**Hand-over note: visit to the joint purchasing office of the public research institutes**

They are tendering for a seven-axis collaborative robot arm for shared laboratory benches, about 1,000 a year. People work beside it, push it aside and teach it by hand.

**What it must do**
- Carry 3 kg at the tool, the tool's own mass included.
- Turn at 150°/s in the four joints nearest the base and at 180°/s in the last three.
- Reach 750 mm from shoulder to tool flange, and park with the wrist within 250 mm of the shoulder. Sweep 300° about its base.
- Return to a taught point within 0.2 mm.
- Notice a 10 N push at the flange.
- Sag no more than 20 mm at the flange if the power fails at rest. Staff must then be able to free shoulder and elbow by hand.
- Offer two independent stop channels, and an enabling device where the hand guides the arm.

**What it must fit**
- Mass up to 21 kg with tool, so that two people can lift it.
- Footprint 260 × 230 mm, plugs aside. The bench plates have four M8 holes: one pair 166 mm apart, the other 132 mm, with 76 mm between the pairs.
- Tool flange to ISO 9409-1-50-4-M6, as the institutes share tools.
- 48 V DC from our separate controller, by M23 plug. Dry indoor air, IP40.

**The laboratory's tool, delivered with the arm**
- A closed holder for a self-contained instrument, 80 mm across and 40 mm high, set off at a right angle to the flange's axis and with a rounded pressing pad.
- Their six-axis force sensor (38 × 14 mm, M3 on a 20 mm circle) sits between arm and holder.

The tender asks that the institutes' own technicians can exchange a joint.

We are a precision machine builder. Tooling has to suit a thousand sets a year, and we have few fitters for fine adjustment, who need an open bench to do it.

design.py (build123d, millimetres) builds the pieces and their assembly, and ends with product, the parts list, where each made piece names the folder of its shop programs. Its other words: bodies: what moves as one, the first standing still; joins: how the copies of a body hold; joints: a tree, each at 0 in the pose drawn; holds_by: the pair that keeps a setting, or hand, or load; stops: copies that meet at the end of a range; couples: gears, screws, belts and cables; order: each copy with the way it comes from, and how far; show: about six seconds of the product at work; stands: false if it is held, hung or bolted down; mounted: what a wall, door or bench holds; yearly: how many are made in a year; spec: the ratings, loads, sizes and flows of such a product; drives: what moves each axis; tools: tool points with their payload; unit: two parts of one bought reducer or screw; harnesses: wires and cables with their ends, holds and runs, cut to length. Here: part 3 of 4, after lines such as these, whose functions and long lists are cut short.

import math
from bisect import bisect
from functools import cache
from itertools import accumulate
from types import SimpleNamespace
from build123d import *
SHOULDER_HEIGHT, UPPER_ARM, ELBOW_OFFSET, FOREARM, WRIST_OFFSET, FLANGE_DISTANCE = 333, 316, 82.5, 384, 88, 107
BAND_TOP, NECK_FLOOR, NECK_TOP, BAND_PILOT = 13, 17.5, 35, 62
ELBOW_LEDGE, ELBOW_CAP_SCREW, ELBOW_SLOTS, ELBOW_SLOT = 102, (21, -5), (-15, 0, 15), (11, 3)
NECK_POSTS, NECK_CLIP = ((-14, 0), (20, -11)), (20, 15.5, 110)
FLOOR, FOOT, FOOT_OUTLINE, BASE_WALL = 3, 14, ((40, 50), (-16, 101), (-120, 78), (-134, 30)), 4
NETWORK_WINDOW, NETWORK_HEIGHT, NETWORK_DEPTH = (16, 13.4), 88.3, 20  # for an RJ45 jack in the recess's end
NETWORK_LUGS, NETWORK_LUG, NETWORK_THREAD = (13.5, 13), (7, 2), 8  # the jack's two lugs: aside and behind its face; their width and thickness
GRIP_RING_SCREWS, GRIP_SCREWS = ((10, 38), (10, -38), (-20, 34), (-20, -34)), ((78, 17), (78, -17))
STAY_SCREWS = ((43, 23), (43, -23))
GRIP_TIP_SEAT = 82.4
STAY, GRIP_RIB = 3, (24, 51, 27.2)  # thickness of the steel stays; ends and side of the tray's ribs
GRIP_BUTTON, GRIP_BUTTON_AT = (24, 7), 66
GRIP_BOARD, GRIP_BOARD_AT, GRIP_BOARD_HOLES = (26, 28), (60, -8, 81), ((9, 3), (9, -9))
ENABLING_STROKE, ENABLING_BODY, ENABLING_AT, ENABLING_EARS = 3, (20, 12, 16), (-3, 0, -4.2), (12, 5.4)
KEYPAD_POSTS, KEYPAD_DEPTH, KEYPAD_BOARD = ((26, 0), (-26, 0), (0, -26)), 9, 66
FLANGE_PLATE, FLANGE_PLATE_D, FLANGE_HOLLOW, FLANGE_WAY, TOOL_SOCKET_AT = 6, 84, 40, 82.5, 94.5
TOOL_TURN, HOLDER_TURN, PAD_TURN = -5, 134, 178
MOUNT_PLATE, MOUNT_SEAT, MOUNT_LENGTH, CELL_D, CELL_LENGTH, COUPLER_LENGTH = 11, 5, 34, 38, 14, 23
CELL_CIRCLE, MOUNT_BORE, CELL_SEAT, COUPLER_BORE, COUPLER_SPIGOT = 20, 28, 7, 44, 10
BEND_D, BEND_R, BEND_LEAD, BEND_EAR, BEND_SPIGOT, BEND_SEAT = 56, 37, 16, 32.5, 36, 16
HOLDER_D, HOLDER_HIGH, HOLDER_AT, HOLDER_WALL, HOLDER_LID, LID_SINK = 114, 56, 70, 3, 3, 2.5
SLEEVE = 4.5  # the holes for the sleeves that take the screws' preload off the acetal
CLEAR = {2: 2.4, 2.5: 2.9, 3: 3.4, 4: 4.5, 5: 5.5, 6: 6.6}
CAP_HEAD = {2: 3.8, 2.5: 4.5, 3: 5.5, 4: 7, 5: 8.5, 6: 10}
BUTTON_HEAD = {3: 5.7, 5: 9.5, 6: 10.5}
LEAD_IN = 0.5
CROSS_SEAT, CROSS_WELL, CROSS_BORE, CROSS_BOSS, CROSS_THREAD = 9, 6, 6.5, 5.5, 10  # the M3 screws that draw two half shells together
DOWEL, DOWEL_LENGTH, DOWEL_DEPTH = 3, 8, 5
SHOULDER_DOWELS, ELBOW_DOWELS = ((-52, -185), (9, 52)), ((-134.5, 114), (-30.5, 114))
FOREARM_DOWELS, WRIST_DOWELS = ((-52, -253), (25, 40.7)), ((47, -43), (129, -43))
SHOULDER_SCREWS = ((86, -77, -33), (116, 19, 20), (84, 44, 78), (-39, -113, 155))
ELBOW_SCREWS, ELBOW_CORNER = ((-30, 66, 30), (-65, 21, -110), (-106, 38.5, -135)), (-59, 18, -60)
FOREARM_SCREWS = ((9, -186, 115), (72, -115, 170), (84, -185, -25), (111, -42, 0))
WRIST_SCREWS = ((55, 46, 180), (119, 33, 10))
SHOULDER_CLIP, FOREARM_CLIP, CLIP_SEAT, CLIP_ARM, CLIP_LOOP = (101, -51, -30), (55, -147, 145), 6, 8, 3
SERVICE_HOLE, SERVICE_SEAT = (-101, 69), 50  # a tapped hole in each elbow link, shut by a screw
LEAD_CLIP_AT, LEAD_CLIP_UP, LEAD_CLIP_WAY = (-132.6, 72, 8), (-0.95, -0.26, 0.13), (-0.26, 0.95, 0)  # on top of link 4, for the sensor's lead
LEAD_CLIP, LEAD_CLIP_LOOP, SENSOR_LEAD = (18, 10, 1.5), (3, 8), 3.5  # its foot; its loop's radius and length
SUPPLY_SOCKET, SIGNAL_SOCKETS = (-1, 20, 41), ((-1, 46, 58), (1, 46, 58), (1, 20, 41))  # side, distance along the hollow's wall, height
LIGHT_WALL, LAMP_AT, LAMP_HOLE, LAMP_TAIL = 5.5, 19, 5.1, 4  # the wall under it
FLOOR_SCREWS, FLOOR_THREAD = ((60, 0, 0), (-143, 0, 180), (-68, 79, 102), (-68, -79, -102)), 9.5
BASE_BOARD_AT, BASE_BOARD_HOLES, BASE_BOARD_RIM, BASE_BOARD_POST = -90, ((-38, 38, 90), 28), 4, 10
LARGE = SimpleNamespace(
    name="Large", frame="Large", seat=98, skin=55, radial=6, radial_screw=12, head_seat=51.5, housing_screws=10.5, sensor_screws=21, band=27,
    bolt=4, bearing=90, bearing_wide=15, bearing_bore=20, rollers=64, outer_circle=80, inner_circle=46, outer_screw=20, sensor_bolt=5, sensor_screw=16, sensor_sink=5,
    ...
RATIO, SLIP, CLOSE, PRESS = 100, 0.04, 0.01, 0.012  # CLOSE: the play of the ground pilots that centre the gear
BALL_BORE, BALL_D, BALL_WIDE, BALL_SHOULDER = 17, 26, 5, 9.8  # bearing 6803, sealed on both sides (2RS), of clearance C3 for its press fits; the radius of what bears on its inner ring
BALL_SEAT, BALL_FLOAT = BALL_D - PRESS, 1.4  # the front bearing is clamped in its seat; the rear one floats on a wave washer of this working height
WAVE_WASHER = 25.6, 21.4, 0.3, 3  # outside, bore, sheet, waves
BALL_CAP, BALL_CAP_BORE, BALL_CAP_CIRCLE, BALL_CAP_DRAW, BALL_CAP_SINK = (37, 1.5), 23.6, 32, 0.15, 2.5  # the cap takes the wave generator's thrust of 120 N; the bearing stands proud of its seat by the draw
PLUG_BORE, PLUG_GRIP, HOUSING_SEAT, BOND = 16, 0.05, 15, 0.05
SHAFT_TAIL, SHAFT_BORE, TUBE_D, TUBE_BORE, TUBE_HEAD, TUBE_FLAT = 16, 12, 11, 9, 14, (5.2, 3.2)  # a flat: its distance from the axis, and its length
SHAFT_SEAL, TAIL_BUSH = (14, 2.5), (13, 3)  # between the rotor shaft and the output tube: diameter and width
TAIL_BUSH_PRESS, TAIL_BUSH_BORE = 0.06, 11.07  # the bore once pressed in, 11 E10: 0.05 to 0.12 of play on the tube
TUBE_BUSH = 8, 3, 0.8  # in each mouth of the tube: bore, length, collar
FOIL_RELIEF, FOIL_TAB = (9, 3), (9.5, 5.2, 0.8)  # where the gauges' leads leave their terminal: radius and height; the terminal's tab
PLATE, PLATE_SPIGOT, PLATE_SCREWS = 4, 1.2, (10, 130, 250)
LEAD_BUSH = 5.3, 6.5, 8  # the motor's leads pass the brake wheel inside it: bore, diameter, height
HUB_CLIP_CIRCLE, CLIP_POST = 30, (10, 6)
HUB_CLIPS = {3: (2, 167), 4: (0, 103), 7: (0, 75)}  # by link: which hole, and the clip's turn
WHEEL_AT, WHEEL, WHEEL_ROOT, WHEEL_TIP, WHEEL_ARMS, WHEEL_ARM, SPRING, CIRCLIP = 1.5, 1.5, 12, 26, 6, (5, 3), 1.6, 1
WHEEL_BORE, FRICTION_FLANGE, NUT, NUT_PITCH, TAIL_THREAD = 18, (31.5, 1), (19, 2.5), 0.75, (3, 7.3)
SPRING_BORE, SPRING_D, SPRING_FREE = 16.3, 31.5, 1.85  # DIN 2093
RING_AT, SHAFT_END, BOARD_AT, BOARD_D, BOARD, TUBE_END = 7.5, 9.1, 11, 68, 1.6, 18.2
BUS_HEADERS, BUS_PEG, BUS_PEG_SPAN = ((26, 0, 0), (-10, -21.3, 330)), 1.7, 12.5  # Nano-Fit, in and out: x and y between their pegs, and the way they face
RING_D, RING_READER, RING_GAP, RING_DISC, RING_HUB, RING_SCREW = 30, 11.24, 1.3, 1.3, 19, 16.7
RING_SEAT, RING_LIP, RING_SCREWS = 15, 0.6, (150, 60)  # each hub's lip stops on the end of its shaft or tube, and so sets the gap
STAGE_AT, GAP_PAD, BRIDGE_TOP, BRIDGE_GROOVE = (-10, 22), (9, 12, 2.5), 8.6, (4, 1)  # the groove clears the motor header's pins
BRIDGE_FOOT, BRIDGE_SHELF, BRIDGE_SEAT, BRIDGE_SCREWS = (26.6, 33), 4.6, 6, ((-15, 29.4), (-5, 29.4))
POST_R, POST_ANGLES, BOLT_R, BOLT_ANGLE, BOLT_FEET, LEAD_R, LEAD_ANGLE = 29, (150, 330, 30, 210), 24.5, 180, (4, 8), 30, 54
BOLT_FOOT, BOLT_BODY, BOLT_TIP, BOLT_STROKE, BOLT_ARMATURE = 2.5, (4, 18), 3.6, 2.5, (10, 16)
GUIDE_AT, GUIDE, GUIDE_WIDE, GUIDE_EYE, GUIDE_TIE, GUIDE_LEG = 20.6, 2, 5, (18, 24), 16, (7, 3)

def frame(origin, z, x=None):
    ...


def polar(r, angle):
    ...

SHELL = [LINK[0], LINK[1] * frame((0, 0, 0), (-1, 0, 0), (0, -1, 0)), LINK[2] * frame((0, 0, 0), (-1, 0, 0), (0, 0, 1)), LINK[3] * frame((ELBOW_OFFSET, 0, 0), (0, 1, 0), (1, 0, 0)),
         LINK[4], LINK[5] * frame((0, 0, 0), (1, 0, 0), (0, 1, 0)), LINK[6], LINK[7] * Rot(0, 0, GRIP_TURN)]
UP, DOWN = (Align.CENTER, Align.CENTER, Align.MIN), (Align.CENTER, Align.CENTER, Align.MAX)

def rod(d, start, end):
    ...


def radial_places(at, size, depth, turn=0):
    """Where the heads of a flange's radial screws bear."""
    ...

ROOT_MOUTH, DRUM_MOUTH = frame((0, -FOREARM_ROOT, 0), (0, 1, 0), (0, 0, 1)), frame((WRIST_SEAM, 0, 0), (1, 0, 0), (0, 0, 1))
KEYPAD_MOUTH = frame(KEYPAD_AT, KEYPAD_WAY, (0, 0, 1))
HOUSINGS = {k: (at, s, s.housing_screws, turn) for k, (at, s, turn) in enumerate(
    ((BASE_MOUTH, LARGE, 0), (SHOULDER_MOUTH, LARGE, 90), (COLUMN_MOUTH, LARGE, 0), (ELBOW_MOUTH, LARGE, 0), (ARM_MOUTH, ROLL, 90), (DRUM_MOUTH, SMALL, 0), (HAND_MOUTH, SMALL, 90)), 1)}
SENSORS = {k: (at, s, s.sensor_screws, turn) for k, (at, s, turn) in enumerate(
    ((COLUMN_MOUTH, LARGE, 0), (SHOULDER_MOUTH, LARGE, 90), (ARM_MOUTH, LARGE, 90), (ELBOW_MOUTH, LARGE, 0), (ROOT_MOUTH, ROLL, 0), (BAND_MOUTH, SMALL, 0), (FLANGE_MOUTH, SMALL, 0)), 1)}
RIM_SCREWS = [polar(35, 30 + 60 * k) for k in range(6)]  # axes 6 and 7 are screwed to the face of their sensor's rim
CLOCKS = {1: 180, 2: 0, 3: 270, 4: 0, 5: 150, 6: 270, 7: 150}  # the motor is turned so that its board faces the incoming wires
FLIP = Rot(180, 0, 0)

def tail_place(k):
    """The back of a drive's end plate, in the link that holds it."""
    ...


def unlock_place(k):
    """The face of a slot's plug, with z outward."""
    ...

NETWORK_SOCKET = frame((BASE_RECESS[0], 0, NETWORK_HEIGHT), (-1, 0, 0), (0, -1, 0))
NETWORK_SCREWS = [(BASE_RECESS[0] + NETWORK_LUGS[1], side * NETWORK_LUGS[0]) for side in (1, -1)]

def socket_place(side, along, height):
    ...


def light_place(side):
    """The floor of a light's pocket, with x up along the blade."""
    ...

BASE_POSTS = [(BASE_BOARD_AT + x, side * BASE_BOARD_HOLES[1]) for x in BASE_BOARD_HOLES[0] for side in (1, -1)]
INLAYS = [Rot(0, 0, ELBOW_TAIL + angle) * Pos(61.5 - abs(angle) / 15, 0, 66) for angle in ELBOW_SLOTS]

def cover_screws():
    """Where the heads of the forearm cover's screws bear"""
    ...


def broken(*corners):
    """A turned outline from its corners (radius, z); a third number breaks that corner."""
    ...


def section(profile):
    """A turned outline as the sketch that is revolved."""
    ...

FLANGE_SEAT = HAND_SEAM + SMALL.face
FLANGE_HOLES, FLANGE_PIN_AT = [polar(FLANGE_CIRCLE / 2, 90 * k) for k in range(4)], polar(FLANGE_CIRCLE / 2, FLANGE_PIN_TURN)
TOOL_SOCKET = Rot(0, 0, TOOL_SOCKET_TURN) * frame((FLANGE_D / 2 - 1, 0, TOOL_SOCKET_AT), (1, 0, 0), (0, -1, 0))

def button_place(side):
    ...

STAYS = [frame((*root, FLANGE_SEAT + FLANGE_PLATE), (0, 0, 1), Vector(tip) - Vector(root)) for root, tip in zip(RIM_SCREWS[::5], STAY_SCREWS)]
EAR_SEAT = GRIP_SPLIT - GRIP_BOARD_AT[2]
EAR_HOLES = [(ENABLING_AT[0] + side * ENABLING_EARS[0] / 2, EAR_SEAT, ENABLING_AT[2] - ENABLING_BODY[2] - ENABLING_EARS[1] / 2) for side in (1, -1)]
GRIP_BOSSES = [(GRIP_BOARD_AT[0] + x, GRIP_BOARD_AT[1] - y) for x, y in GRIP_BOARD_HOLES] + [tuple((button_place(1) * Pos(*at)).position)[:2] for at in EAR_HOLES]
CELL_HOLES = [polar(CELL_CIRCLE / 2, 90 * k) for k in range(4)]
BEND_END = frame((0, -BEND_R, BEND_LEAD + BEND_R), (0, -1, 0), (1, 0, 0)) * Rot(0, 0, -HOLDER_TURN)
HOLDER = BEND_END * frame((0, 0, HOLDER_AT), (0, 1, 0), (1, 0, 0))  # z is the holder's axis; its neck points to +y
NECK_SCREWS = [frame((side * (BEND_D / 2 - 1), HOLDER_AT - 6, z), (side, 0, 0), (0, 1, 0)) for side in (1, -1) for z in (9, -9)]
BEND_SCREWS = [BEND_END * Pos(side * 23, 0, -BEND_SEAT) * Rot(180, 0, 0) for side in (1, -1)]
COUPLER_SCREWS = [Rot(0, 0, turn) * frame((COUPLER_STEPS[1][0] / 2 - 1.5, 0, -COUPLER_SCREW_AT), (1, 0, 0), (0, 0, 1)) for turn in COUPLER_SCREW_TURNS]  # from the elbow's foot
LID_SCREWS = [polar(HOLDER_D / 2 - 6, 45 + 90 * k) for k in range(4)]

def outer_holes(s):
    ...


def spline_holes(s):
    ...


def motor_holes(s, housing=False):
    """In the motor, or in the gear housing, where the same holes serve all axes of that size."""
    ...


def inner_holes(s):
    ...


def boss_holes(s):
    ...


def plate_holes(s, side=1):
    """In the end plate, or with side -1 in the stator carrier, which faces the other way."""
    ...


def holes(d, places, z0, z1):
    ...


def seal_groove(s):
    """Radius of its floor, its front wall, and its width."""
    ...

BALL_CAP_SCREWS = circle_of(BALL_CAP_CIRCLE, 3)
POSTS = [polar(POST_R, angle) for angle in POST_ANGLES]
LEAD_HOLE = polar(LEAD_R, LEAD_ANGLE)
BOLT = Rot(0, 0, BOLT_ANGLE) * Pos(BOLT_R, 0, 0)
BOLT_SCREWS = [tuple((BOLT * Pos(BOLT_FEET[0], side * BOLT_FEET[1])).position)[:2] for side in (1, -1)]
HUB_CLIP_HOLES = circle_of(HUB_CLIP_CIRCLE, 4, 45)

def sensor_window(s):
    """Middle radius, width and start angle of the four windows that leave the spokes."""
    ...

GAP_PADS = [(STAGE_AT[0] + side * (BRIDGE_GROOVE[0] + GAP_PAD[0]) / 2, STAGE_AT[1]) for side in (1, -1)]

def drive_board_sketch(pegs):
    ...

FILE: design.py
def board(sketch, places, d):
    with BuildPart() as bare:
        extrude(sketch, BOARD)
        with Locations(*places):
            Hole(d / 2)
    return bare.part


def make_drive_board(pegs=BUS_HEADERS):
    return board(drive_board_sketch(pegs), POSTS, 2.7)


def make_end_drive_board():
    return make_drive_board(BUS_HEADERS[:1])


def make_base_board():
    (first, _, last), side = BASE_BOARD_HOLES
    outline = Pos((first + last) / 2, 0) * RectangleRounded(last - first + 2 * BASE_BOARD_RIM, 2 * (side + BASE_BOARD_RIM), 3)
    return board(outline, [(x - BASE_BOARD_AT, y) for x, y in BASE_POSTS], 3.2)


def make_keypad_board():
    return board(Circle(KEYPAD_BOARD / 2), [(x, -y) for x, y in KEYPAD_POSTS], 2.7)


def make_grip_board():
    return board(RectangleRounded(*GRIP_BOARD, 2), GRIP_BOARD_HOLES, 2.7)


# ---------------------------------------------------------------- bought units
def ring(bore, d, z0, z1):
    with BuildPart() as part:
        revolve(section([(bore / 2, z0), (d / 2, z0), (d / 2, z1), (bore / 2, z1)]), Axis.Z)
    return part.part


def make_ball_ring(d, play):
    """Sealed on both sides (2RS)."""
    r, c = 10 - play, BALL_WIDE / 2
    with BuildPart() as race:
        revolve(section([(d / 2, 0), (r, 0), (r, c - 1.2), (r + 1.2, c), (r, c + 1.2), (r, BALL_WIDE), (d / 2, BALL_WIDE)]), Axis.Z)
    return race.part


def make_bearing_outer_ring(s):
    p, h, c = s.rollers / 2 + 0.25, s.bearing_wide / 5, s.bearing_wide / 2
    with BuildPart() as outer:
        revolve(section(broken((p, 0), (s.bearing / 2, 0, 0.6), (s.bearing / 2, 2 * c, 0.6), (p, 2 * c), (p, c + h), (p + h - 0.2, c), (p, c - h))), Axis.Z)
        with Locations(*[(x, y, 2 * c) for x, y in outer_holes(s)]):
            CounterBoreHole(CLEAR[s.bolt] / 2, CAP_HEAD[s.bolt] / 2 + 0.3, s.bolt)
    return outer.part


def make_bearing_inner_ring(s):
    p, h, c = s.rollers / 2, s.bearing_wide / 5, s.bearing_wide / 2
    with BuildPart() as inner:
        revolve(section(broken((s.bearing_bore / 2, 0, 0.6), (p - 0.25, 0), (p - 0.25, c - h), (p, c - h), (p + h, c), (p, c + h), (p - 0.25, c + h), (p - 0.25, 2 * c), (s.bearing_bore / 2, 2 * c, 0.6))), Axis.Z)
        for places, m in ((inner_holes(s), s.sensor_bolt), (boss_holes(s), s.boss_bolt)):
            with Locations(*places):
                Hole(m / 2)
    return inner.part


def make_circular_spline(s):
    with BuildPart() as spline:
        revolve(section(broken((0.501 * s.teeth, -s.cup), (s.spline / 2, -s.cup, 0.6), (s.spline / 2, s.spline_back, 0.6), (0.501 * s.teeth, s.spline_back))), Axis.Z)
        add(holes(s.bolt, spline_holes(s), 0, s.spline_back), mode=Mode.SUBTRACT)
    return spline.part


def make_flexspline(s):
    r, t, b = 0.4965 * s.teeth, 0.012 * s.teeth, s.boss / 2
    with BuildPart() as cup:
        revolve(section([(s.bearing_bore / 2, 0), (b, 0), (b, -1), (r - 4 * t, -1), (r - t / 2, -1 - 3.5 * t), (r - t / 2, t - s.cup), (r, -s.cup), (r, s.spline_back + 0.4), (r - 1.5 * t, s.spline_back + 0.4),
                         (r - 1.5 * t, -1 - 4 * t), (r - 4.5 * t, -1 - t), (b, -1 - t), (b, -s.boss_thick), (s.bearing_bore / 2, -s.boss_thick)]), Axis.Z)
        with Locations(*boss_holes(s)):
            Hole(CLEAR[s.boss_bolt] / 2)
    return cup.part


def make_wave_generator(s):
    r, balls, back = 0.475 * s.teeth, 0.41 * s.teeth, s.spline_back + 0.6
    with BuildPart() as plug:
        revolve(section([(PLUG_BORE / 2, -s.cup), (0.93 * balls, -s.cup), (0.93 * balls, -s.cup - 1), (1.07 * balls, -s.cup - 1), (1.07 * balls, -s.cup), (r, -s.cup), (r, back), (BALL_SHOULDER, back),
                         (BALL_SHOULDER, s.front_ball + BALL_WIDE), (PLUG_BORE / 2, s.front_ball + BALL_WIDE)]), Axis.Z)
    return plug.part


def make_stator(s):
    with BuildPart() as stack:
        add(ring(s.air, s.stator, s.stack_at - s.stack, s.stack_at))
        with Locations((0, 0, s.stack_at)):
            with PolarLocations(s.air / 2, 18):
                Box(2.4, 1.2, s.stack, align=DOWN, mode=Mode.SUBTRACT)
    return stack.part


def make_windings(s):
    with BuildPart() as windings:
        for z in (s.stack_at, s.stack_at - s.stack - s.winding):
            revolve(section(broken((s.air / 2 + 1.3, z, 1), (s.stator / 2 - s.rim, z, 1), (s.stator / 2 - s.rim, z + s.winding, 1), (s.air / 2 + 1.3, z + s.winding, 1))), Axis.Z)
    return windings.part


def make_rotor(s):
    return ring(s.rotor, s.air - 1.2, s.stack_at - s.stack - 2, s.stack_at + 2)


def make_o_ring(s):
    with BuildPart() as seal:
        Torus(seal_groove(s)[0] + 0.4 * s.cord, s.cord / 2)
    return seal.part


def make_circlip(groove):
    with BuildPart() as clip:
        with BuildSketch():
            with Locations((-0.4, 0)):
                Circle(groove / 2 + 1.9)
            with Locations((groove / 2 + 1.5, 0)):
                RectangleRounded(4, 9, 1.5)
            Circle(groove / 2, mode=Mode.SUBTRACT)
            Rectangle(groove, 1.5, align=(Align.MIN, Align.CENTER), mode=Mode.SUBTRACT)
        extrude(amount=CIRCLIP)
    return clip.part


def make_wave_washer():
    """It is 3.2 high when free."""
    outside, bore, sheet, waves = WAVE_WASHER
    swing = (BALL_FLOAT + 0.2 - sheet) / 2
    rims = [Edge.make_spline([(*polar(d / 2, a), swing * (1 + math.cos(math.radians(waves * a)))) for a in range(0, 360, 10)], periodic=True) for d in (bore, outside)]
    with BuildPart() as washer:
        extrude(Face.make_surface_from_curves(*rims), amount=sheet, dir=(0, 0, 1))
    return washer.part


def make_lead_bush():
    bore, r, high = LEAD_BUSH[0] / 2, LEAD_BUSH[1] / 2 - 0.03, LEAD_BUSH[2]
    with BuildPart() as bush:
        revolve(section(broken((bore, high, 0.3), (r, high), (r, -PLATE), (bore, -PLATE, 0.3))), Axis.Z)
    return bush.part


def make_tube_bush():
    bore, length, collar = TUBE_BUSH[0] / 2, *TUBE_BUSH[1:]
    with BuildPart() as bush:
        revolve(section(broken((bore, collar), (TUBE_D / 2 - 0.1, collar), (TUBE_D / 2 - 0.1, 0), (TUBE_BORE / 2 + 0.03, 0), (TUBE_BORE / 2 + 0.03, -length, 0.2), (bore, -length))), Axis.Z)
        fillet(bush.edges().group_by(Axis.Z)[-1].filter_by(GeomType.CIRCLE).sort_by(SortBy.RADIUS)[0], 1)
    return bush.part


def make_shaft_seal():
    (d, wide), lip = SHAFT_SEAL, TUBE_D / 2 - CLOSE
    with BuildPart() as seal:
        revolve(section([(lip + 0.3, 0), (d / 2 + 0.03, 0), (d / 2 + 0.03, wide), (d / 2 - 0.5, wide), (d / 2 - 0.6, 0.8), (lip + 0.5, wide - 0.2), (lip, wide - 0.4), (lip, wide - 0.8)]), Axis.Z)
    return seal.part


def make_sleeve():
    return ring(CLEAR[3], SLEEVE + 0.08, 0, CELL_SEAT)


def make_brake_spring(s):
    """Presses the brake wheel on the friction band; drawn 0.25 into the wheel."""
    with BuildPart() as spring:
        revolve(section([(SPRING_BORE / 2, SPRING), (SPRING_D / 2, SPRING - SPRING_FREE + s.spring), (SPRING_D / 2, SPRING - SPRING_FREE), (SPRING_BORE / 2, SPRING - s.spring)]), Axis.Z)
    return spring.part


def make_tail_bush():
    """Drawn as sold: the press closes its bore."""
    return ring(TAIL_BUSH_BORE + TAIL_BUSH_PRESS, TAIL_BUSH[0] + TAIL_BUSH_PRESS, 0, TAIL_BUSH[1])


def make_clutch_nut():
    with BuildPart() as nut:
        with BuildSketch():
            RegularPolygon(NUT[0] / 2, 6, major_radius=False)
        extrude(amount=NUT[1])
        Hole(SHAFT_TAIL / 2)
    return nut.part


def make_motor_ring():
    face, bore, lip = BOARD_AT - RING_GAP, RING_SEAT / 2, SHAFT_BORE / 2
    with BuildPart() as disc:
        revolve(section([(bore, RING_AT), (RING_HUB / 2, RING_AT), (RING_HUB / 2, face - RING_DISC), (RING_D / 2, face - RING_DISC), (RING_D / 2, face), (lip, face), (lip, SHAFT_END), (bore, SHAFT_END)]), Axis.Z)
    return disc.part


RING_SET_SCREWS = [Rot(0, 0, angle) * frame((TUBE_FLAT[0] + 4, 0, RING_SCREW), (1, 0, 0), (0, 0, 1)) for angle in RING_SCREWS]


def make_output_ring():
    face, bore, lip, top = BOARD_AT + BOARD + RING_GAP, TUBE_D / 2, TUBE_BORE / 2 + 0.1, TUBE_END + RING_LIP
    with BuildPart() as disc:
        revolve(section([(bore, face), (RING_D / 2, face), (RING_D / 2, face + RING_DISC), (RING_HUB / 2, face + RING_DISC), (RING_HUB / 2, top), (lip, top), (lip, TUBE_END), (bore, TUBE_END)]), Axis.Z)
        add([at * rod(2, (0, 0, 1), (0, 0, -5)) for at in RING_SET_SCREWS], mode=Mode.SUBTRACT)
    return disc.part


def make_enabling_switch():
    (wide, _, deep), (x, _, front) = ENABLING_BODY, ENABLING_AT
    with BuildPart() as switch:
        with Locations(ENABLING_AT):
            Box(*ENABLING_BODY, align=DOWN)
        with Locations((x, EAR_SEAT + BOARD / 2, front - deep)):
            Box(wide, BOARD, ENABLING_EARS[1], align=DOWN)
        add([Pos(*at) * rod(2.7, (0, 0, 0), (0, BOARD, 0)) for at in EAR_HOLES], mode=Mode.SUBTRACT)
        add([rod(6.1, (0, 0, front), (0, 0, front - 6)), rod(8.1, (0, 0, front - 6), (0, 0, front - 10 - ENABLING_STROKE))], mode=Mode.SUBTRACT)
    return switch.part


def make_enabling_button():
    front = ENABLING_AT[2]
    with BuildPart() as button:
        with BuildSketch(Plane.XY.offset(-1)):
            SlotOverall(*GRIP_BUTTON)
        extrude(amount=ENABLING_STROKE + 1.5)
        fillet(button.edges().group_by(Axis.Z)[-1], 1)
        add([rod(6, (0, 0, 0), (0, 0, front - 6)), rod(8, (0, 0, front - 6), (0, 0, front - 10))])
    return button.part


def make_bolt_solenoid():
    """Its foot reaches round the brake wheel's arms."""
    with BuildPart() as solenoid:
        with Locations((BOLT_FEET[0] + 0.25, 0)):
            Box(4.5, 2 * BOLT_FEET[1] + 4.5, BOLT_FOOT, align=UP)
            Box(4.5, 8, 8, align=UP)
        add(rod(10, (0, 0, BOLT_BODY[0]), (0, 0, BOLT_BODY[1])))
        Hole(1.53)
        add(rod(5.1, (0, 0, BOLT_ARMATURE[0] - BOLT_STROKE), (0, 0, BOLT_ARMATURE[1])), mode=Mode.SUBTRACT)
        with Locations(*[(BOLT_FEET[0], side * BOLT_FEET[1]) for side in (1, -1)]):
            Hole(2.7 / 2)
    return solenoid.part


def make_brake_pin():
    """Drawn withdrawn, as with the power on. Without power the solenoid's spring drops it between the wheel's arms; the unlocking key lifts it by the cone under its knob."""
    (low, high), knob = BOLT_ARMATURE, BOLT_BODY[1] + BOLT_STROKE
    with BuildPart() as pin:
        revolve(section(broken((0, BOLT_TIP), (1.5, BOLT_TIP, 0.4), (1.5, low), (2.5, low), (2.5, high), (1.5, high), (1.5, knob + 0.2), (3.5, knob + 1.4), (3.5, knob + 2), (0, knob + 2))), Axis.Z)
    return pin.part


FOIL_TERMINAL = frame((0, 0, 0), (0, 0, 1), HUB_CLIP_HOLES[0])


def make_gauge_foil(s):
    """Its eight gauges are folded down onto both flanks of each spoke, at half the sensor's thickness: there the torque bends the spoke, and the arm's
    weight and tilting moment don't. The leads are potted in a terminal that is screwed to the hub, so that they can't pull on the foil."""
    r, wide, start = sensor_window(s)
    flanks = Locations(*[polar(r, 90 * k + side * start) for k in range(4) for side in (1, -1)])
    with BuildSketch() as tabs:
        with PolarLocations(r - 2.5, 4):
            Rectangle(4, s.spoke + 4)
        with flanks:
            Circle(wide / 2 - 0.3, mode=Mode.SUBTRACT)
    with BuildPart() as foil:
        with BuildSketch():
            Circle(11.5)
            for turn in (0, 90):
                Rectangle(2 * r - 2, 3.4, rotation=turn)
            add(tabs.sketch)
            Circle(TUBE_HEAD / 2 + 1, mode=Mode.SUBTRACT)
        extrude(amount=0.3)
        with BuildSketch():
            with flanks:
                Circle(wide / 2 - 0.02)
            add(tabs.sketch, mode=Mode.INTERSECT)
        extrude(amount=-s.sensor / 2 - 1.5)
        with Locations(FOIL_TERMINAL * Pos(FOIL_RELIEF[0], 0)):
            for size in (FOIL_TAB, (3, FOIL_TAB[1], FOIL_RELIEF[1] + 1.5)):
                Box(*size, align=(Align.MIN, Align.CENTER, Align.MIN))
        with Locations(HUB_CLIP_HOLES[0]):
            Hole(CLEAR[3] / 2)
    return foil.part


def make_post(m, length, stud):
    with BuildPart() as post:
        with BuildSketch():
            RegularPolygon(m / 2 + 1, 6, major_radius=False)
        extrude(amount=length)
        with Locations((0, 0, length)):
            Hole(m / 2, 8 if stud else length)
        if stud:
            Cylinder(m / 2, stud, align=DOWN)
    return post.part


def make_cable_clip(bore):
    """The loop lies along y at x = -CLIP_ARM, and the screw at the origin."""
    with BuildPart() as clip:
        with BuildSketch(Plane.XZ):
            with Locations((-CLIP_ARM, CLIP_LOOP)):
                Circle(CLIP_LOOP)
            with Locations((3.5, 0)):
                Rectangle(CLIP_ARM + 3.5, 2, align=(Align.MAX, Align.MIN))
            with Locations((-CLIP_ARM, CLIP_LOOP)):
                Circle(bore / 2, mode=Mode.SUBTRACT)
        extrude(amount=3.5, both=True)
        Hole(1.7)
    return clip.part


def make_lead_clip():
    """The lead lies along x, and is pressed in through the slit."""
    (length, wide, thick), (r, grip) = LEAD_CLIP, LEAD_CLIP_LOOP
    with BuildPart() as clip:
        with BuildSketch():
            RectangleRounded(length, wide, 2)
        extrude(amount=thick)
        with BuildSketch(Plane.YZ):
            Rectangle(2 * r, thick + r, align=(Align.CENTER, Align.MIN))
            with Locations((0, thick + r)):
                Circle(r)
                Circle(SENSOR_LEAD / 2, mode=Mode.SUBTRACT)
                Rectangle(2, r, align=(Align.CENTER, Align.MIN), mode=Mode.SUBTRACT)
        extrude(amount=grip / 2, both=True)
    return clip.part


def make_network_socket():
    """An RJ45 (8P8C) jack. It goes in from inside, and its lugs are screwed under two bosses."""
    (wide, high), (aside, behind) = NETWORK_WINDOW, NETWORK_LUGS
    with BuildPart() as jack:
        with BuildSketch(Plane.XY.offset(1)):
            RectangleRounded(wide - 0.6, high - 0.6, 1.5)
        extrude(amount=-NETWORK_DEPTH - 1)
        with BuildSketch(Plane((0, 0, -behind), (1, 0, 0), (0, -1, 0))):
            SlotCenterToCenter(2 * aside, NETWORK_LUG[0])
            with Locations((aside, 0), (-aside, 0)):
                Circle(CLEAR[3] / 2, mode=Mode.SUBTRACT)
        extrude(amount=NETWORK_LUG[1])
        with BuildSketch(Plane.XY.offset(1)):
            with Locations((0, -1.5)):
                Rectangle(11.9, 6.9)
            with Locations((0, 3)):
                Rectangle(6.2, 3)
        extrude(amount=-14, mode=Mode.SUBTRACT)
    return jack.part


def make_socket(thread, tail, collar, d, length, bore):
    with BuildPart() as socket:
        revolve(section(broken((0, -tail), (thread / 2, -tail, LEAD_IN), (thread / 2, 0), (collar / 2, 0), (collar / 2, 2.5, 0.4), (d / 2, 2.5), (d / 2, length, LEAD_IN), (bore / 2, length), (bore / 2, 3), (0, 3))), Axis.Z)
        add(rod(0.65 * bore, (0, 0, 3), (0, 0, length - 1)))
    return socket.part


def make_supply_plug():
    with BuildPart() as plug:
        revolve(section(broken((11.5, 2.5), (13, 2.5, 0.5), (13, 25, 1), (10.5, 25), (10.5, 28), (11.5, 28, 0.5), (11.5, 32, 0.5), (10.5, 32), (10.5, 56, 1), (8, 56), (8, 66, 2), (0, 66), (0, 14.5), (11.5, 14.5))), Axis.Z)
        with BuildSketch(Plane.XY.offset(55)):
            RegularPolygon(10.5, 6)
        extrude(amount=6)
    return plug.part

def make_lamp():
    with BuildPart() as lamp:
        Cylinder(2.5, 5, align=UP)
        fillet(lamp.edges().sort_by(Axis.Z)[-1], 2.2)
        Cylinder(2.9, 1, align=DOWN)
        Cylinder(2.5, LAMP_TAIL, align=DOWN)  # the sleeve over its legs
    return lamp.part


def make_pin(d, length):
    with BuildPart() as pin:
        Cylinder(d / 2, length, align=UP)
        chamfer(pin.edges().filter_by(GeomType.CIRCLE), min(d / 10, LEAD_IN))
    return pin.part


def make_force_sensor():
    with BuildPart() as cell:
        Cylinder(CELL_D / 2, CELL_LENGTH, align=UP)
        with Locations(*CELL_HOLES):
            Hole(1.5)
    return cell.part


def make_screw(name):
    kind, size = name.split()
    d, length = map(float, size.lstrip("M").split("x"))
    shank, button = [(0, -length), (0.38 * d, -length), (d / 2, 0.12 * d - length)], BUTTON_HEAD.get(d, 0) / 2
    head, top = {"ISO4762": ([(d / 2, 0), (CAP_HEAD.get(d, 0) / 2, 0), (CAP_HEAD.get(d, 0) / 2, 0.9 * d), (CAP_HEAD.get(d, 0) * 0.45, d)], d),
                 "ISO7380": ([(d / 2, 0), (button, 0), (button, 0.08 * d), (0.9 * button, 0.22 * d), (0.44 * button, 0.55 * d)], 0.55 * d),
                 "ISO10642": ([(d / 2, -0.62 * d), (1.12 * d, 0)], 0), "ISO4026": ([(d / 2, 0)], 0),
                 "TAPPING": ([(d / 2, 0), (0.95 * d, 0), (0.95 * d, 0.48 * d), (0.62 * d, 0.83 * d)], 0.83 * d)}[kind]
    if kind == "TAPPING":
        shank = [(0, -length), (0.1 * d, -length), (d / 2, 0.8 * d - length)]
    with BuildPart() as screw:
        revolve(section([*shank, *head, (0, top)]), Axis.Z)
        with BuildSketch(Plane.XY.offset(top)):
            RegularPolygon((0.39 if kind == "ISO4762" else 0.32) * d, 6, major_radius=False)
        extrude(amount=-0.4 * d, mode=Mode.SUBTRACT)
    return screw.part


# ---------------------------------------------------------------- where each copy sits, and the order in which they go together
PLACES, BODIES, JOINS, SCREWS = {}, {f"link {k}": [] for k in range(8)}, [], {}
SCREW_KINDS = {"ISO4762": "Cap screw", "ISO7380": "Button screw", "ISO10642": "Countersunk screw", "TAPPING": "Tapping screw", "ISO4026": "Set screw"}


def point(at, *local):
    return [round(v, 3) for v in (at * Pos(*local)).position]


def way(at, *local):
    return [round(v, 6) for v in ((at * Pos(*local)).position - at.position).normalized()]


def copy(piece, on, at):
    PLACES.setdefault(piece, []).append(at)
    BODIES.setdefault(on, []).append(name := f"{piece}-{len(PLACES[piece])}")
    return name


def put(names, at, side=1, travel=60):
    """A step that brings copies along the z of at, from that side."""
    return {"put": [names] if isinstance(names, str) else names, "from": way(at, 0, 0, side), "travel": travel}


def screws(bought, on, places):
    """The steps that drive these screws: one for each direction. Machine screws go in with medium threadlocker, which no join lists"""
    kind, size = bought.split()
    SCREWS[piece := f"{SCREW_KINDS[kind]} {size}"] = bought
    steps = {}
    for at in places:
        steps.setdefault(tuple(round(v, 3) for v in way(at, 0, 0, 1)), put([], at, travel=70))["put"].append(copy(piece, on, at))
    return list(steps.values())


def join(a, b, how):
    JOINS.append([a, b, how])


CASE = {k: SHELL[k - 1] * at * Rot(0, 0, turn) * FLIP for k, (at, _, _, turn) in HOUSINGS.items()}
OUTPUT = {k: SHELL[k] * at * Rot(0, 0, turn) for k, (at, _, _, turn) in SENSORS.items()}
MOTOR = {k: CASE[k] * Rot(0, 0, CLOCKS[k]) for k in CASE}
TAIL = {k: SHELL[k - 1] * tail_place(k) for k in CASE}
FOIL_TURNS = {1: 270, 2: 0, 3: 0, 4: 180, 5: 0, 6: 180, 7: 180}  # the gauges' leads lie away from the bus
DRIVES = {}


def drive(k):
    """One joint's cartridge, from three units that are built and tested aside. The flexspline enters the circular spline round, and in view from behind;
    the wave generator comes last, on the motor, and is turned slowly as it goes in. The torque sensor arrives gauged, cured and calibrated."""
    s, case, out, motor, tail = HOUSINGS[k][1], CASE[k], OUTPUT[k], MOTOR[k], TAIL[k]
    fixed, moving, spinning = f"link {k - 1}", f"link {k}", f"rotor {k}"
    d = DRIVES[k] = SimpleNamespace(size=s, gauges=out * Pos(0, 0, s.face) * Rot(0, 0, FOIL_TURNS[k]), bridge=tail * Pos(0, 0, GUIDE_AT) * Rot(0, 0, POST_ANGLES[1]))
    for key, piece, on, at in (
            ("housing", f"{s.frame} gear housing", fixed, case), ("carrier", f"{s.name} stator carrier", fixed, motor), ("plate", f"{s.name} end plate", fixed, tail),
            ("stator", f"{s.name} stator", fixed, motor), ("windings", f"{s.name} windings", fixed, motor), ("spline", f"{s.name} circular spline", fixed, case),
            ("seal", f"{s.name} O ring", fixed, motor * Pos(0, 0, seal_groove(s)[1] - seal_groove(s)[2] / 2)), ("outer", f"{s.name} bearing outer ring", fixed, case),
            ("solenoid", "Brake solenoid", fixed, tail * BOLT), ("pin", "Brake pin", f"brake pin {k}", tail * BOLT), ("guide", "Cable guide", fixed, d.bridge),
            ("board", "Drive board" if k < 7 else "End drive board", fixed, tail * Pos(0, 0, BOARD_AT)),
            ("shaft", f"{s.name} rotor shaft", spinning, motor), ("rotor", f"{s.name} rotor", spinning, motor), ("plug", f"{s.name} wave generator", spinning, motor),
            ("lip_seal", "Shaft seal", spinning, motor * Pos(0, 0, s.nose - SHAFT_SEAL[1])), ("tail_bush", "Tail bush", spinning, tail * Pos(0, 0, SHAFT_END - TAIL_BUSH[1])),
            ("nose_clip", "Circlip 16", spinning, motor * Pos(0, 0, -s.cup)), ("band", "Friction band", spinning, tail * Pos(0, 0, WHEEL_AT)), ("wheel", "Brake wheel", f"brake wheel {k}", tail * Pos(0, 0, WHEEL_AT)),
            ("washer", "Wave washer", fixed, motor * Pos(0, 0, s.back + 1)), ("bush", "Lead bush", fixed, tail * Pos(*LEAD_HOLE)), ("cap", "Bearing cap", fixed, motor * Pos(0, 0, s.front_ball - BALL_CAP[1])),
            ("spring", f"{s.name} brake spring", spinning, tail * Pos(0, 0, WHEEL_AT + WHEEL)), ("nut", "Clutch nut", spinning, tail * Pos(0, 0, WHEEL_AT + WHEEL + SPRING)),
            ("motor_ring", "Motor encoder ring", spinning, tail), ("inner", f"{s.name} bearing inner ring", moving, out), ("cup", f"{s.name} flexspline", moving, out),
            ("sensor", f"{s.frame} torque sensor", moving, out), ("foil", f"{s.frame} gauge foil", moving, d.gauges),
            ("tube", f"{s.name} output tube", moving, motor), ("output_ring", "Output encoder ring", moving, tail),
            ("front_mouth", "Tube bush", moving, d.gauges), ("rear_mouth", "Tube bush", moving, tail * Pos(0, 0, TUBE_END + RING_LIP))):
        setattr(d, key, copy(piece, on, at))
    balls = [[copy("Ball bearing inner ring", spinning, motor * Pos(0, 0, z)), copy("Ball bearing outer ring", fixed, motor * Pos(0, 0, z))] for z in (s.front_ball, s.back + 1 + BALL_FLOAT)]
    d.posts = [copy("Board post", fixed, tail * Rot(0, 0, angle) * Pos(POST_R, 0) * Rot(0, 0, 30)) for angle in POST_ANGLES]
    pilots = [copy("Centring bush", moving, out)] if s is LARGE else []
    for both in ((d.plug, d.shaft), (balls[0][0], d.shaft), (balls[1][0], d.shaft), (balls[0][1], d.carrier), (d.lip_seal, d.shaft), (d.tail_bush, d.shaft),
                 (d.front_mouth, d.tube), (d.rear_mouth, d.tube), *((pilot, d.inner) for pilot in pilots)):
        join(*both, "press")
    for both in ((d.stator, d.carrier), (d.rotor, d.shaft), (d.band, d.shaft), (d.motor_ring, d.shaft), (d.tube, (*pilots, d.inner)[0]), (d.foil, d.sensor), (d.bush, d.plate)):
        join(*both, "glue")
    return [
        {"group": f"rotor {k}", "steps": [{"put": [d.shaft]}, put(d.rotor, case, -1), put(balls[1], case, -1), put(d.lip_seal, case), put(d.tail_bush, tail)]},
        {"group": f"motor {k}", "steps": [
            {"put": [d.carrier]}, put(d.seal, case), put(balls[0], tail), put(d.cap, tail), *screws("ISO4762 M2x5", fixed, [motor * Pos(x, y, s.spline_back - BALL_CAP_SINK) for x, y in BALL_CAP_SCREWS]),
            put([d.stator, d.windings], tail), put(f"@rotor {k}", tail, travel=90), put(d.washer, tail), put(d.plate, tail), put(d.bush, tail),
            *screws("ISO4762 M2.5x10", fixed, [tail * Pos(x, y) for x, y in plate_holes(s)]), put(d.plug, case), put(d.nose_clip, case),
            put(d.band, tail), put(d.wheel, tail), put(d.spring, tail), put(d.nut, tail)]},
        {"group": f"output {k}", "steps": [{"put": [d.outer, d.inner]}, *(put(pilot, case) for pilot in pilots), put(d.tube, case, travel=130), put(d.cup, case, -1, 130),
                                           *screws(f"ISO4762 M{s.boss_bolt}x{s.cup_screw}", moving, [out * Pos(x, y, -s.boss_thick) * FLIP for x, y in boss_holes(s)])]},
        {"group": f"sensor {k}", "steps": [{"put": [d.sensor]}, put(d.foil, case), *screws("ISO4762 M3x6", moving, [d.gauges * Pos(*HUB_CLIP_HOLES[0], FOIL_TAB[2])])]},
        {"group": f"drive {k}", "steps": [
            {"put": [d.housing]}, put(d.spline, tail), *screws(f"ISO4762 M{s.bolt}x{s.spline_screw}", fixed, [case * Pos(x, y, -s.spline_sink) for x, y in spline_holes(s)]),
            put(f"@output {k}", case, travel=130), *screws(f"ISO4762 M{s.bolt}x{s.outer_screw}", fixed, [case * Pos(x, y, s.bearing_wide - s.bolt) for x, y in outer_holes(s)]),
            put(f"@motor {k}", tail, travel=130), *screws(f"ISO4762 M{s.motor_bolt}x{s.motor_screw}", fixed, [motor * Pos(x, y, s.motor_seat) * FLIP for x, y in motor_holes(s)]),
            put(d.front_mouth, case), put(f"@sensor {k}", case), *screws(f"ISO4762 M{s.sensor_bolt}x{s.sensor_screw}", moving, [out * Pos(x, y, s.face - s.sensor_sink) for x, y in inner_holes(s)]),
            put(d.motor_ring, tail), put([d.solenoid, d.pin], tail), *screws("ISO4762 M2.5x6", fixed, [tail * Pos(x, y, BOLT_FOOT) for x, y in BOLT_SCREWS]),
            *(heat_bridge(fixed, tail) if s is LARGE else ()), put(d.posts, tail), put(d.board, tail), *screws("ISO4762 M2.5x6", fixed, [tail * Pos(x, y, BOARD_AT + BOARD) for x, y in POSTS[2:]]),
            put(d.output_ring, tail), *screws("ISO4026 M2x4", moving, [tail * at for at in RING_SET_SCREWS]), put(d.rear_mouth, tail),
            put(d.guide, tail), *screws("ISO4762 M2.5x10", fixed, [tail * Pos(x, y, BOARD_AT + BOARD + GUIDE_LEG[1]) for x, y in POSTS[:2]])]}]


def heat_bridge(on, tail):
    bridge, pads = copy("Heat bridge", on, tail), [copy("Gap pad", on, tail * Pos(x, y, BRIDGE_TOP)) for x, y in GAP_PADS]
    for pad in pads:
        join(pad, bridge, "glue")
    return [put(bridge, tail), *screws("ISO4762 M2.5x10", on, [tail * Pos(x, y, BRIDGE_SEAT) for x, y in BRIDGE_SCREWS]), put(pads, tail)]


def radial_screws(link, mouth, side=0):
    """A flange's radial screws, or those on one side of the link's parting plane."""
    return screws(f"ISO7380 M{mouth[1].radial}x{mouth[1].radial_screw}", f"link {link}", [SHELL[link] * at for at in radial_places(*mouth) if at.position.Z * side >= 0])


def dowels(link, places, into, side):
    names = [copy("Shell dowel", f"link {link}", SHELL[link] * Pos(x, y, -DOWEL_LENGTH / 2)) for x, y in places]
    for name in names:
        join(name, into, "press")  # m6 in H7, both drawn at 3
    return put(names, SHELL[link], side)


def unlock_plug(k, piece, into):
    step = fitted(piece, k - 1, unlock_place(k), travel=20)
    for shell in into:
        join(*step["put"], shell, "press")
    return step


def cross_screws(link, bosses, side):
    return screws("ISO4762 M3x16", f"link {link}", [SHELL[link] * frame((x, y, side * CROSS_SEAT), (0, 0, side), (1, 0, 0)) for x, y, _ in bosses])


CLIPS = {}


def cable_clip(link, at, screw=8):
    CLIPS[link] = {"by": copy("Cable clip" if link < 7 else "Small cable clip", f"link {link}", at), "at": point(at, -CLIP_ARM, 0, CLIP_LOOP), "along": way(at, 0, 1, 0)}
    return [put(CLIPS[link]["by"], at), *screws(f"ISO4762 M3x{screw}", f"link {link}", [at * Pos(0, 0, 2)])]


def hub_clip(link):
    """In the elbow links and the flange the clip stands on the last sensor's hub."""
    hole, turn = HUB_CLIPS[link]
    at = OUTPUT[link] * Pos(*HUB_CLIP_HOLES[hole], SENSORS[link][1].face)
    return [put(copy("Clip post", f"link {link}", at), at), *cable_clip(link, at * Pos(0, 0, CLIP_POST[0]) * Rot(0, 0, turn))]


def fitted(piece, link, at=Pos(), side=1, travel=80):
    """The step that brings one piece onto a link, along its own z."""
    return put(copy(piece, f"link {link}", SHELL[link] * at), SHELL[link] * at, side, travel)


def base():
    at, on = SHELL[0], "link 0"
    steps = [{"put": [copy("Base housing", on, at)]}]
    for k, side in enumerate((-1, 1), 1):
        lamp = at * light_place(side) * Pos(LAMP_AT, 0, -LIGHT_WALL)
        steps += [{"put": [copy("Status lamp", on, lamp)], "path": [[5.5 * v for v in way(lamp, 0, 0, -1)], point(at, 0, -side * 60, 0), [0, 0, -60]]}, fitted("Status window", 0, light_place(side), travel=12)]
        join(f"Status lamp-{k}", "Base housing-1", "glue")
        join(f"Status window-{k}", "Base housing-1", "snap")
    steps += [fitted("Supply socket", 0, socket_place(*SUPPLY_SOCKET)), *(fitted("Signal socket", 0, socket_place(*s)) for s in SIGNAL_SOCKETS),
              {"put": [copy("Network socket", on, at * NETWORK_SOCKET)], "path": [point(at, 8, 0, 0), [0, 0, -110]]},
              *screws("ISO4762 M3x8", on, [at * Pos(x, y, NETWORK_HEIGHT - NETWORK_LUG[1]) * FLIP for x, y in NETWORK_SCREWS])]
    floor = [{"put": [copy("Base floor", on, at)]}, put([copy("Base board post", on, at * Pos(x, y, FLOOR)) for x, y in BASE_POSTS], at),
             *screws("ISO10642 M3x8", on, [at * Pos(x, y, 0.1) * FLIP for x, y in BASE_POSTS]), fitted("Base board", 0, Pos(BASE_BOARD_AT, 0, FLOOR + BASE_BOARD_POST)),
             *screws("ISO4762 M3x6", on, [at * Pos(x, y, FLOOR + BASE_BOARD_POST + BOARD) for x, y in BASE_POSTS])]
    return [*steps, *drive(1), put("@drive 1", at, travel=130), *radial_screws(0, HOUSINGS[1]), {"group": "floor", "steps": floor}, put("@floor", at, -1),
            *screws("ISO10642 M4x10", on, [at * Pos(x, y, 0.1) * FLIP for x, y, _ in FLOOR_SCREWS]), unlock_plug(1, "White unlock plug", ["Base housing-1"])]


def shelled_link(link, name, bosses, pins, clip, side):
    """The back shell goes onto the last sensor, the next drive is laid in it and wired, and the front shell closes it."""
    return [fitted(f"{name} back shell", link, side=side), dowels(link, pins, f"{name} back shell-1", -side), *radial_screws(link, SENSORS[link], side),
            *drive(link + 1), put(f"@drive {link + 1}", SHELL[link], -side, 130), *radial_screws(link, HOUSINGS[link + 1], side),
            *cable_clip(link, SHELL[link] * frame((*clip[:2], side * CLIP_SEAT), (0, 0, -side), polar(1, clip[2]))), fitted(f"{name} front shell", link, side=-side), *cross_screws(link, bosses, -side),
            *radial_screws(link, SENSORS[link], -side), *radial_screws(link, HOUSINGS[link + 1], -side)]


def shoulder_link(link, name, plug):
    return [*shelled_link(link, name, SHOULDER_SCREWS, SHOULDER_DOWELS, SHOULDER_CLIP, 1), unlock_plug(link + 1, f"{plug} unlock plug", [f"{name} {half} shell-1" for half in ("back", "front")])]


def elbow_link(link, name):
    on, first, side = f"link {link}", link == 3, 1 if link == 4 else -1
    inlays = [copy("Elbow inlay", on, SHELL[link] * at) for at in INLAYS]
    steps = [*hub_clip(link), fitted(f"{name} elbow housing", link), dowels(link, ELBOW_DOWELS, f"{name} elbow housing-1", -1),
             *radial_screws(link, SENSORS[link], 1), *drive(link + 1), put(f"@drive {link + 1}", SHELL[link], -1, 130),
             *radial_screws(link, HOUSINGS[link + 1], 1), fitted(f"{name} elbow shell", link, side=-1), *cross_screws(link, ELBOW_SCREWS, -1),
             *radial_screws(link, SENSORS[link] if first else HOUSINGS[link + 1], -1),
             *screws("ISO7380 M3x4", on, [SHELL[link] * frame((*SERVICE_HOLE, side * SERVICE_SEAT), (0, 0, side), (1, 0, 0))]),
             fitted("Elbow bumper", link), put(inlays, SHELL[link]), fitted("Elbow cap", link), *screws("TAPPING 2.2x6.5", on, [SHELL[link] * Pos(*ELBOW_CAP_SCREW, ELBOW_LEDGE + 1.5)])]
    join(f"Elbow bumper-{link - 2}", f"{name} elbow housing-1", "snap")
    for inlay in inlays:
        join(inlay, f"Elbow bumper-{link - 2}", "glue")
    return steps


def wrist():
    at, on, keys = SHELL[6], "link 6", SHELL[6] * KEYPAD_MOUTH
    keypad = [{"put": [copy("Keypad bezel", on, keys)]}, fitted("Keypad", 6, KEYPAD_MOUTH), fitted("Keypad board", 6, KEYPAD_MOUTH * Pos(0, 0, KEYPAD_DEPTH + BOARD) * FLIP, -1),
              *screws("TAPPING 2.2x6.5", on, [keys * Pos(x, y, KEYPAD_DEPTH + BOARD) for x, y in KEYPAD_POSTS])]
    join("Wrist cap-1", "Wrist bumper-1", "snap")
    return [fitted("Wrist band", 6), fitted("Wrist housing", 6), *screws("ISO4762 M3x20", on, [at * Pos(x, y, NECK_FLOOR) for x, y in RIM_SCREWS]),
            dowels(6, WRIST_DOWELS, "Wrist housing-1", -1), *cable_clip(6, at * Pos(*NECK_CLIP[:2], NECK_FLOOR) * Rot(0, 0, NECK_CLIP[2]), 6),
            *drive(7), put("@drive 7", at, -1, 130), *radial_screws(6, HOUSINGS[7], 1), {"group": "keypad", "steps": keypad}, put("@keypad", at, -1, 90),
            fitted("Wrist shell", 6, side=-1, travel=150), *cross_screws(6, WRIST_SCREWS, -1), *radial_screws(6, HOUSINGS[7], -1),
            fitted("Wrist bumper", 6), *screws("ISO4762 M3x8", on, [at * Pos(x, y, NECK_TOP + 2) for x, y in NECK_POSTS]), fitted("Wrist cap", 6)]


def hand():
    at, on, seat = SHELL[7], "link 7", FLANGE_SEAT + FLANGE_PLATE
    enabling = [copy("Enabling switch", on, at * button_place(1)), copy("Enabling button", "enabling button", at * button_place(1))]
    tray = [{"put": [copy("Grip tray", on, at)]}, fitted("Grip board", 7, Pos(*GRIP_BOARD_AT) * FLIP), put(enabling, at, -1),
            *screws("TAPPING 2.2x6.5", on, [at * Pos(x, y, GRIP_BOARD_AT[2] - BOARD) * FLIP for x, y in GRIP_BOSSES]), put(copy("Grip button", on, at * button_place(-1)), at, -1)]
    return [*hub_clip(7), fitted("Tool flange", 7), *screws("ISO4762 M3x12", on, [at * Pos(x, y, seat) for x, y in RIM_SCREWS[1:5]]), fitted("Grip hood", 7),
            put([copy("Grip stay", on, at * place) for place in STAYS], at), *screws("ISO4762 M3x16", on, [at * place * Pos(0, 0, STAY) for place in STAYS]),
            {"group": "grip", "steps": tray}, put("@grip", at, travel=80), *screws("TAPPING 2.2x13", on, [at * Pos(x, y, seat + STAY + 2.5) for x, y in STAY_SCREWS]),
            *screws("TAPPING 2.2x9.5", on, [at * Pos(x, y, GRIP_TIP_SEAT) for x, y in GRIP_SCREWS]),
            *screws("ISO4762 M2.5x6", on, [at * Pos(x, y, seat + 2.5) for x, y in GRIP_RING_SCREWS]), fitted("Tool socket", 7, TOOL_SOCKET)]


MOUNT = Pos(0, 0, FLANGE_DISTANCE)
CELL = MOUNT * Pos(0, 0, MOUNT_LENGTH) * Rot(0, 0, TOOL_TURN)
COUPLER = CELL * Pos(0, 0, CELL_LENGTH)
BEND = COUPLER * Pos(0, 0, COUPLER_LENGTH)


def sleeves():
    names = [copy("Sleeve M3", "link 7", SHELL[7] * COUPLER * Pos(x, y)) for x, y in CELL_HOLES]
    for name in names:
        join(name, "Tool coupler-1", "press")
    return put(names, SHELL[7])


LEAD_CLIP_PLACE = frame(LEAD_CLIP_AT, LEAD_CLIP_UP, LEAD_CLIP_WAY)


def lead_clip():
    join("Lead clip-1", "Lower elbow housing-1", "glue")
    return fitted("Lead clip", 4, LEAD_CLIP_PLACE, travel=30)


def tool():
    at, on, holder = SHELL[7], "link 7", BEND * HOLDER
    mount = [{"put": [copy("Tool mount", on, at * MOUNT)]}, fitted("Flange pin", 7, Pos(*FLANGE_PIN_AT, FLANGE_DISTANCE - 6), -1), fitted("Force sensor", 7, CELL), *screws("ISO4762 M3x12", on, [at * CELL * Pos(x, y, -CELL_SEAT) * FLIP for x, y in CELL_HOLES])]
    arm = [{"put": [copy("Tool holder", on, at * holder)]}, put(copy("Tool elbow", on, at * BEND), at * BEND * BEND_END, -1),
           *screws("TAPPING 2.9x19", on, [at * holder * place for place in NECK_SCREWS]), *screws("TAPPING 2.9x25", on, [at * BEND * place for place in BEND_SCREWS]),
           fitted("Holder lid", 7, holder * Pos(0, 0, HOLDER_HIGH / 2 - HOLDER_LID - LID_SINK)), *screws("TAPPING 2.9x9.5", on, [at * holder * Pos(x, y, HOLDER_HIGH / 2 - LID_SINK) for x, y in LID_SCREWS]),
           put(copy("Tool block", on, at * holder * Rot(0, 0, PAD_TURN)), at * holder * Rot(0, 0, PAD_TURN) * Rot(0, 90, 0))]
    join("Tool block-1", "Tool holder-1", "glue")
    join("Flange pin-1", "Tool mount-1", "glue")  # h8 in H7, both drawn at 6: it slips into the flange's hole
    return [{"group": "mount", "steps": mount}, put("@mount", at), *screws("ISO4762 M6x16", on, [at * MOUNT * Pos(x, y, MOUNT_SEAT) for x, y in FLANGE_HOLES]),
            fitted("Tool coupler", 7, COUPLER), sleeves(), *screws("ISO4762 M3x12", on, [at * COUPLER * Pos(x, y, CELL_SEAT) for x, y in CELL_HOLES]),
            {"group": "holder", "steps": arm}, put("@holder", at), *screws("TAPPING 2.9x19", on, [at * BEND * Pos(x, 0, 5) for x in (BEND_EAR, -BEND_EAR)]),
            *screws("TAPPING 2.2x16", on, [at * BEND * place for place in COUPLER_SCREWS])]


ORDER = [*base(), *shoulder_link(1, "Shoulder", "Dark"), *shoulder_link(2, "Upper arm", "White"), *elbow_link(3, "Upper"), *elbow_link(4, "Lower"),
         *shelled_link(5, "Forearm", FOREARM_SCREWS, FOREARM_DOWELS, FOREARM_CLIP, -1), put(copy("Forearm cover", "link 5", SHELL[5]), SHELL[5] * DRUM_MOUTH), *screws("ISO7380 M3x10", "link 5", [SHELL[5] * at for at in cover_screws()]),
         *wrist(), *hand(), *tool(), lead_clip(), fitted("Supply plug", 0, socket_place(*SUPPLY_SOCKET))]

# ---------------------------------------------------------------- wiring
# 48 V comes from the controller through the M23 plug and the base board's 15 A blade fuse: 1.7 A on average, 10 A without end, 15 A for seconds
# (shoulder and elbow together at their rated torque and speed). The controller limits the current to that, and takes up the braking energy.
# The base board makes three rails of it. +48V, 10 A, feeds only the motors' bridges. SAFE, 0.25 A behind a 1 A fuse, feeds the brake coils and holds each
# drive's gate supply on. LOGIC, 0.65 A behind a 1.5 A fuse, is never switched: processors, encoders, torque sensors, keypad and tool socket live through a stop.
# The enabling switch, the stop button and the mode key lie outside the arm, like the controller, and plug into signal sockets 1, 2 and 3.
# Each has two contacts, one in each of the base board's two channels, and so has the three-position enabling switch in the grip.
# The stop button latches: the controller is told and ramps the arm down, and 0.7 s later either channel cuts +48V and SAFE, until the controller's reset.
# With the mode key at automatic, the arm runs without an enabling switch. At manual, or without the key, one of the two must be held at its middle;
# let go or squeezed, it ramps the arm down and 0.7 s later cuts SAFE alone, with no latch. Without SAFE the gates are dead and the brake pins drop,
# whatever the processors do; no motor can feed that rail.
# The bus (+48V and return on three wires each, SAFE, LOGIC, the grip's two channels, CAN) goes from board to board through the output tubes: J2 to the next J1.
# Its fine-stranded wires lie loose, and only the CAN's two are laid as a pair: 166 degrees in the tube alone are 1420 a metre (1780 in a small drive), of 2990 that they bear.
# One command for all joints and seven replies take 0.7 ms of each 1 ms cycle.
# From LOGIC each drive board makes 12 V, 0.2 A for its gate drivers, 5 V, 0.25 A for both encoders' chips, and 3.3 V apart for logic (0.1 A) and torque bridge (15 mA).
# Its J5 feeds the motor (8.2 A large, 3.4 A small), J6 the brake solenoid through a 0.25 A fuse, and J3 the torque bridge.
# The end drive board reads the keypad on J4 and the grip on J2, which also gives the tool socket a switched 48 V behind a 0.5 A fuse, and a CAN of its own.
HARNESSES = []
BUS = (*[("+48V", "AWG22 PTFE flex red", 3.4)] * 3, ("HOLD_B", "AWG26 PTFE flex grey", 0.01), ("CANH", "AWG26 PTFE flex yellow", 0.05), ("SAFE", "AWG26 PTFE flex orange", 0.25),
       *[("GND", "AWG22 PTFE flex black", 3.6)] * 3, ("HOLD_A", "AWG26 PTFE flex violet", 0.01), ("CANL", "AWG26 PTFE flex green", 0.05), ("LOGIC", "AWG26 PTFE flex brown", 0.65))
# The bus's way through each link, from the last sensor to the next board
BUS_WAYS = {0: ((-110, -16, 44), (-60, 0, 52)), 1: ((14, -141, 0), (60, -97, 2), "clip"), 2: ((66, -2, 0), (95, -22, 2), "clip", (62, -92, 0)),
            3: ("clip", (-58, 52, 32), (-42, 35, 58), (-38, 32, 80)), 4: ("clip", (-36, 32, 38), (-44, 46, 22)),
            5: ((14, -213, 0), (46, -178, -2), "clip", (86, -108, 0), (88, -65, 0)), 6: ("clip", (45, 17, 27), (62, 20, 30))}
LENGTHS = {**{f"{name} {k}": sizes[k > 4] for k in range(1, 8) for name, sizes in (("Motor", ((32,), (36,))), ("Brake", ((16,), (16,))), ("Torque", ((17, 143), (17, 124))))},
           "Bus 0": (110,), "Bus 1": (38, 295, 28), "Bus 2": (38, 245, 92), "Bus 3": (38, 155, 125), "Bus 4": (38, 160, 78), "Bus 5": (38, 225, 132), "Bus 6": (38, 150, 80),
           "Supply": (75,), "Data": (85,), "Enabling": (120,), "Stop": (110,), "Mode": (90,), "Network": (80,), "Lamps": (140, 135), "Keypad": (65,),
           "Hand": (45, 130, 32, 42), "Tool": (35,), "Grip": (23,), "Controller": (230,), "Force sensor": (680, 1195)}


def led(at, *points):
    return [p if isinstance(p, str) else point(at, *p) for p in points]


def end(on, by, at, local, out, row=None, **more):
    return {"on": on, "by": by, "at": point(at, *local), "out": way(at, *out), **({"row": way(at, *row)} if row else {}), **more}


def harness(name, after, ends, runs, wires, holds=None, cover=None):
    """Each run lists its ends, holds and points; the free lengths between them come from LENGTHS."""
    free = iter(LENGTHS.get(name, ()))
    runs = [[item for stop in run[:-1] for item in ([stop, next(free, 0)] if isinstance(stop, str) else [stop])] + run[-1:] for run in runs]
    HARNESSES.append({"name": name, "after": after, "ends": ends, "holds": holds or {}, "runs": [{"via": run, "cover": cover} if cover else run for run in runs],
                      "cables" if isinstance(wires[0], dict) else "wires": wires})


def straight(nets, size, colours, amps):
    """Wires from each pin of end a to the same pin of end b."""
    return [[net, f"a.{pin}", f"b.{pin}", f"{size} {colour}", amps] for pin, (net, colour) in enumerate(zip(nets.split(), colours.split()), 1)]


def tube(k, aside):
    """The way through a joint, from its board to its sensor."""
    s = DRIVES[k].size
    return led(DRIVES[k].bridge * Pos(aside, 0, -GUIDE_AT), (0, 0, TUBE_END - 4), (0, 0, s.back / 2), (0, 0, s.back - s.face + 4))


def tie(k, side, d):
    """Ties a bundle of diameter d to one arm of the cable guide, so that the joint's twist stays off its plug."""
    at = DRIVES[k].bridge
    return {"tie": {"tie": DRIVES[k].guide, "at": point(at, side * GUIDE_TIE, 0, GUIDE + d / 2), "along": way(at, -side, 0, 0)}}


def onward(k):
    """From a board's outgoing plug round to the cable guide, and through the joint."""
    return [point(DRIVES[k].bridge, 25, -11, 1), "tie", *tube(k, 1)]


def clipped(link):
    return {"clip": {**CLIPS[link], "after": CLIPS[link]["by"]}}


def drive_wiring(k):
    d, tail, large = DRIVES[k], TAIL[k], DRIVES[k].size is LARGE
    leads = tail * Rot(0, 0, LEAD_ANGLE)
    coils = ((LEAD_R, 0, -PLATE - 2), (0, 0, 1)) if large else ((d.size.stator / 2 - d.size.rim, 0, -PLATE - 4), (1, 0, 0))
    harness(f"Motor {k}", d.board, {"a": end(d.windings, "lead", leads, *coils, (0, 1, 0), pitch=1.5), "b": {"board": d.board, "ref": "J5", "fitted_in_place": True}},
            [["a", *led(leads, (LEAD_R, 0, -1), (LEAD_R, 0, LEAD_BUSH[2])), "b"]], straight("U V W", "AWG20 PTFE" if large else "AWG22 PTFE", "brown black grey", 8.2 if large else 3.4))
    harness(f"Brake {k}", d.board, {"a": end(d.solenoid, "lead", tail * BOLT, (-5, 0, BOLT_BODY[1] - 1), (-1, 0, 2), (0, 1, 0), pitch=1), "b": {"board": d.board, "ref": "J6"}}, [["a", "b"]],
            straight("COIL BRAKE", "AWG28 PTFE", "red blue", 0.04))
    harness(f"Torque {k}", d.guide, {"a": {"board": d.board, "ref": "J3"}, "b": end(d.foil, "lead", d.gauges * FOIL_TERMINAL, (FOIL_RELIEF[0], 0, FOIL_RELIEF[1]), (-1, 0, 0), (0, 1, 0), pitch=0.7)},
            [["a", "tie", *tube(k, -2.6)[:2], point(d.gauges * FOIL_TERMINAL, 2.4, 0, -3), "b"]], straight("+3V3A GAUGE_P GAUGE_N GND", "AWG30 PTFE flex", "red green white black", 0.01), tie(k, -1, 2.4), "sleeve")


def bus(link):
    first = {"board": DRIVES[link].board, "ref": "J2", "fitted_in_place": True} if link else {"board": "Base board-1", "ref": "J3"}
    plugged = {"after": f"@drive {link + 1}"} if link < 6 else {}  # the last drive is plugged before it is laid in
    harness(f"Bus {link}", DRIVES[link].guide if link else "@drive 1", {"a": first, "b": {"board": DRIVES[link + 1].board, "ref": "J1", "keyed": "red housing", **plugged}},
            [["a", *(onward(link) if link else ()), *led(SHELL[link], *BUS_WAYS[link]), "b"]], [[net, f"a.{pin}", f"b.{pin}", *wire] for pin, (net, *wire) in enumerate(BUS, 1)],
            {**tie(link, 1, 4.3), **clipped(link)} if link else None)
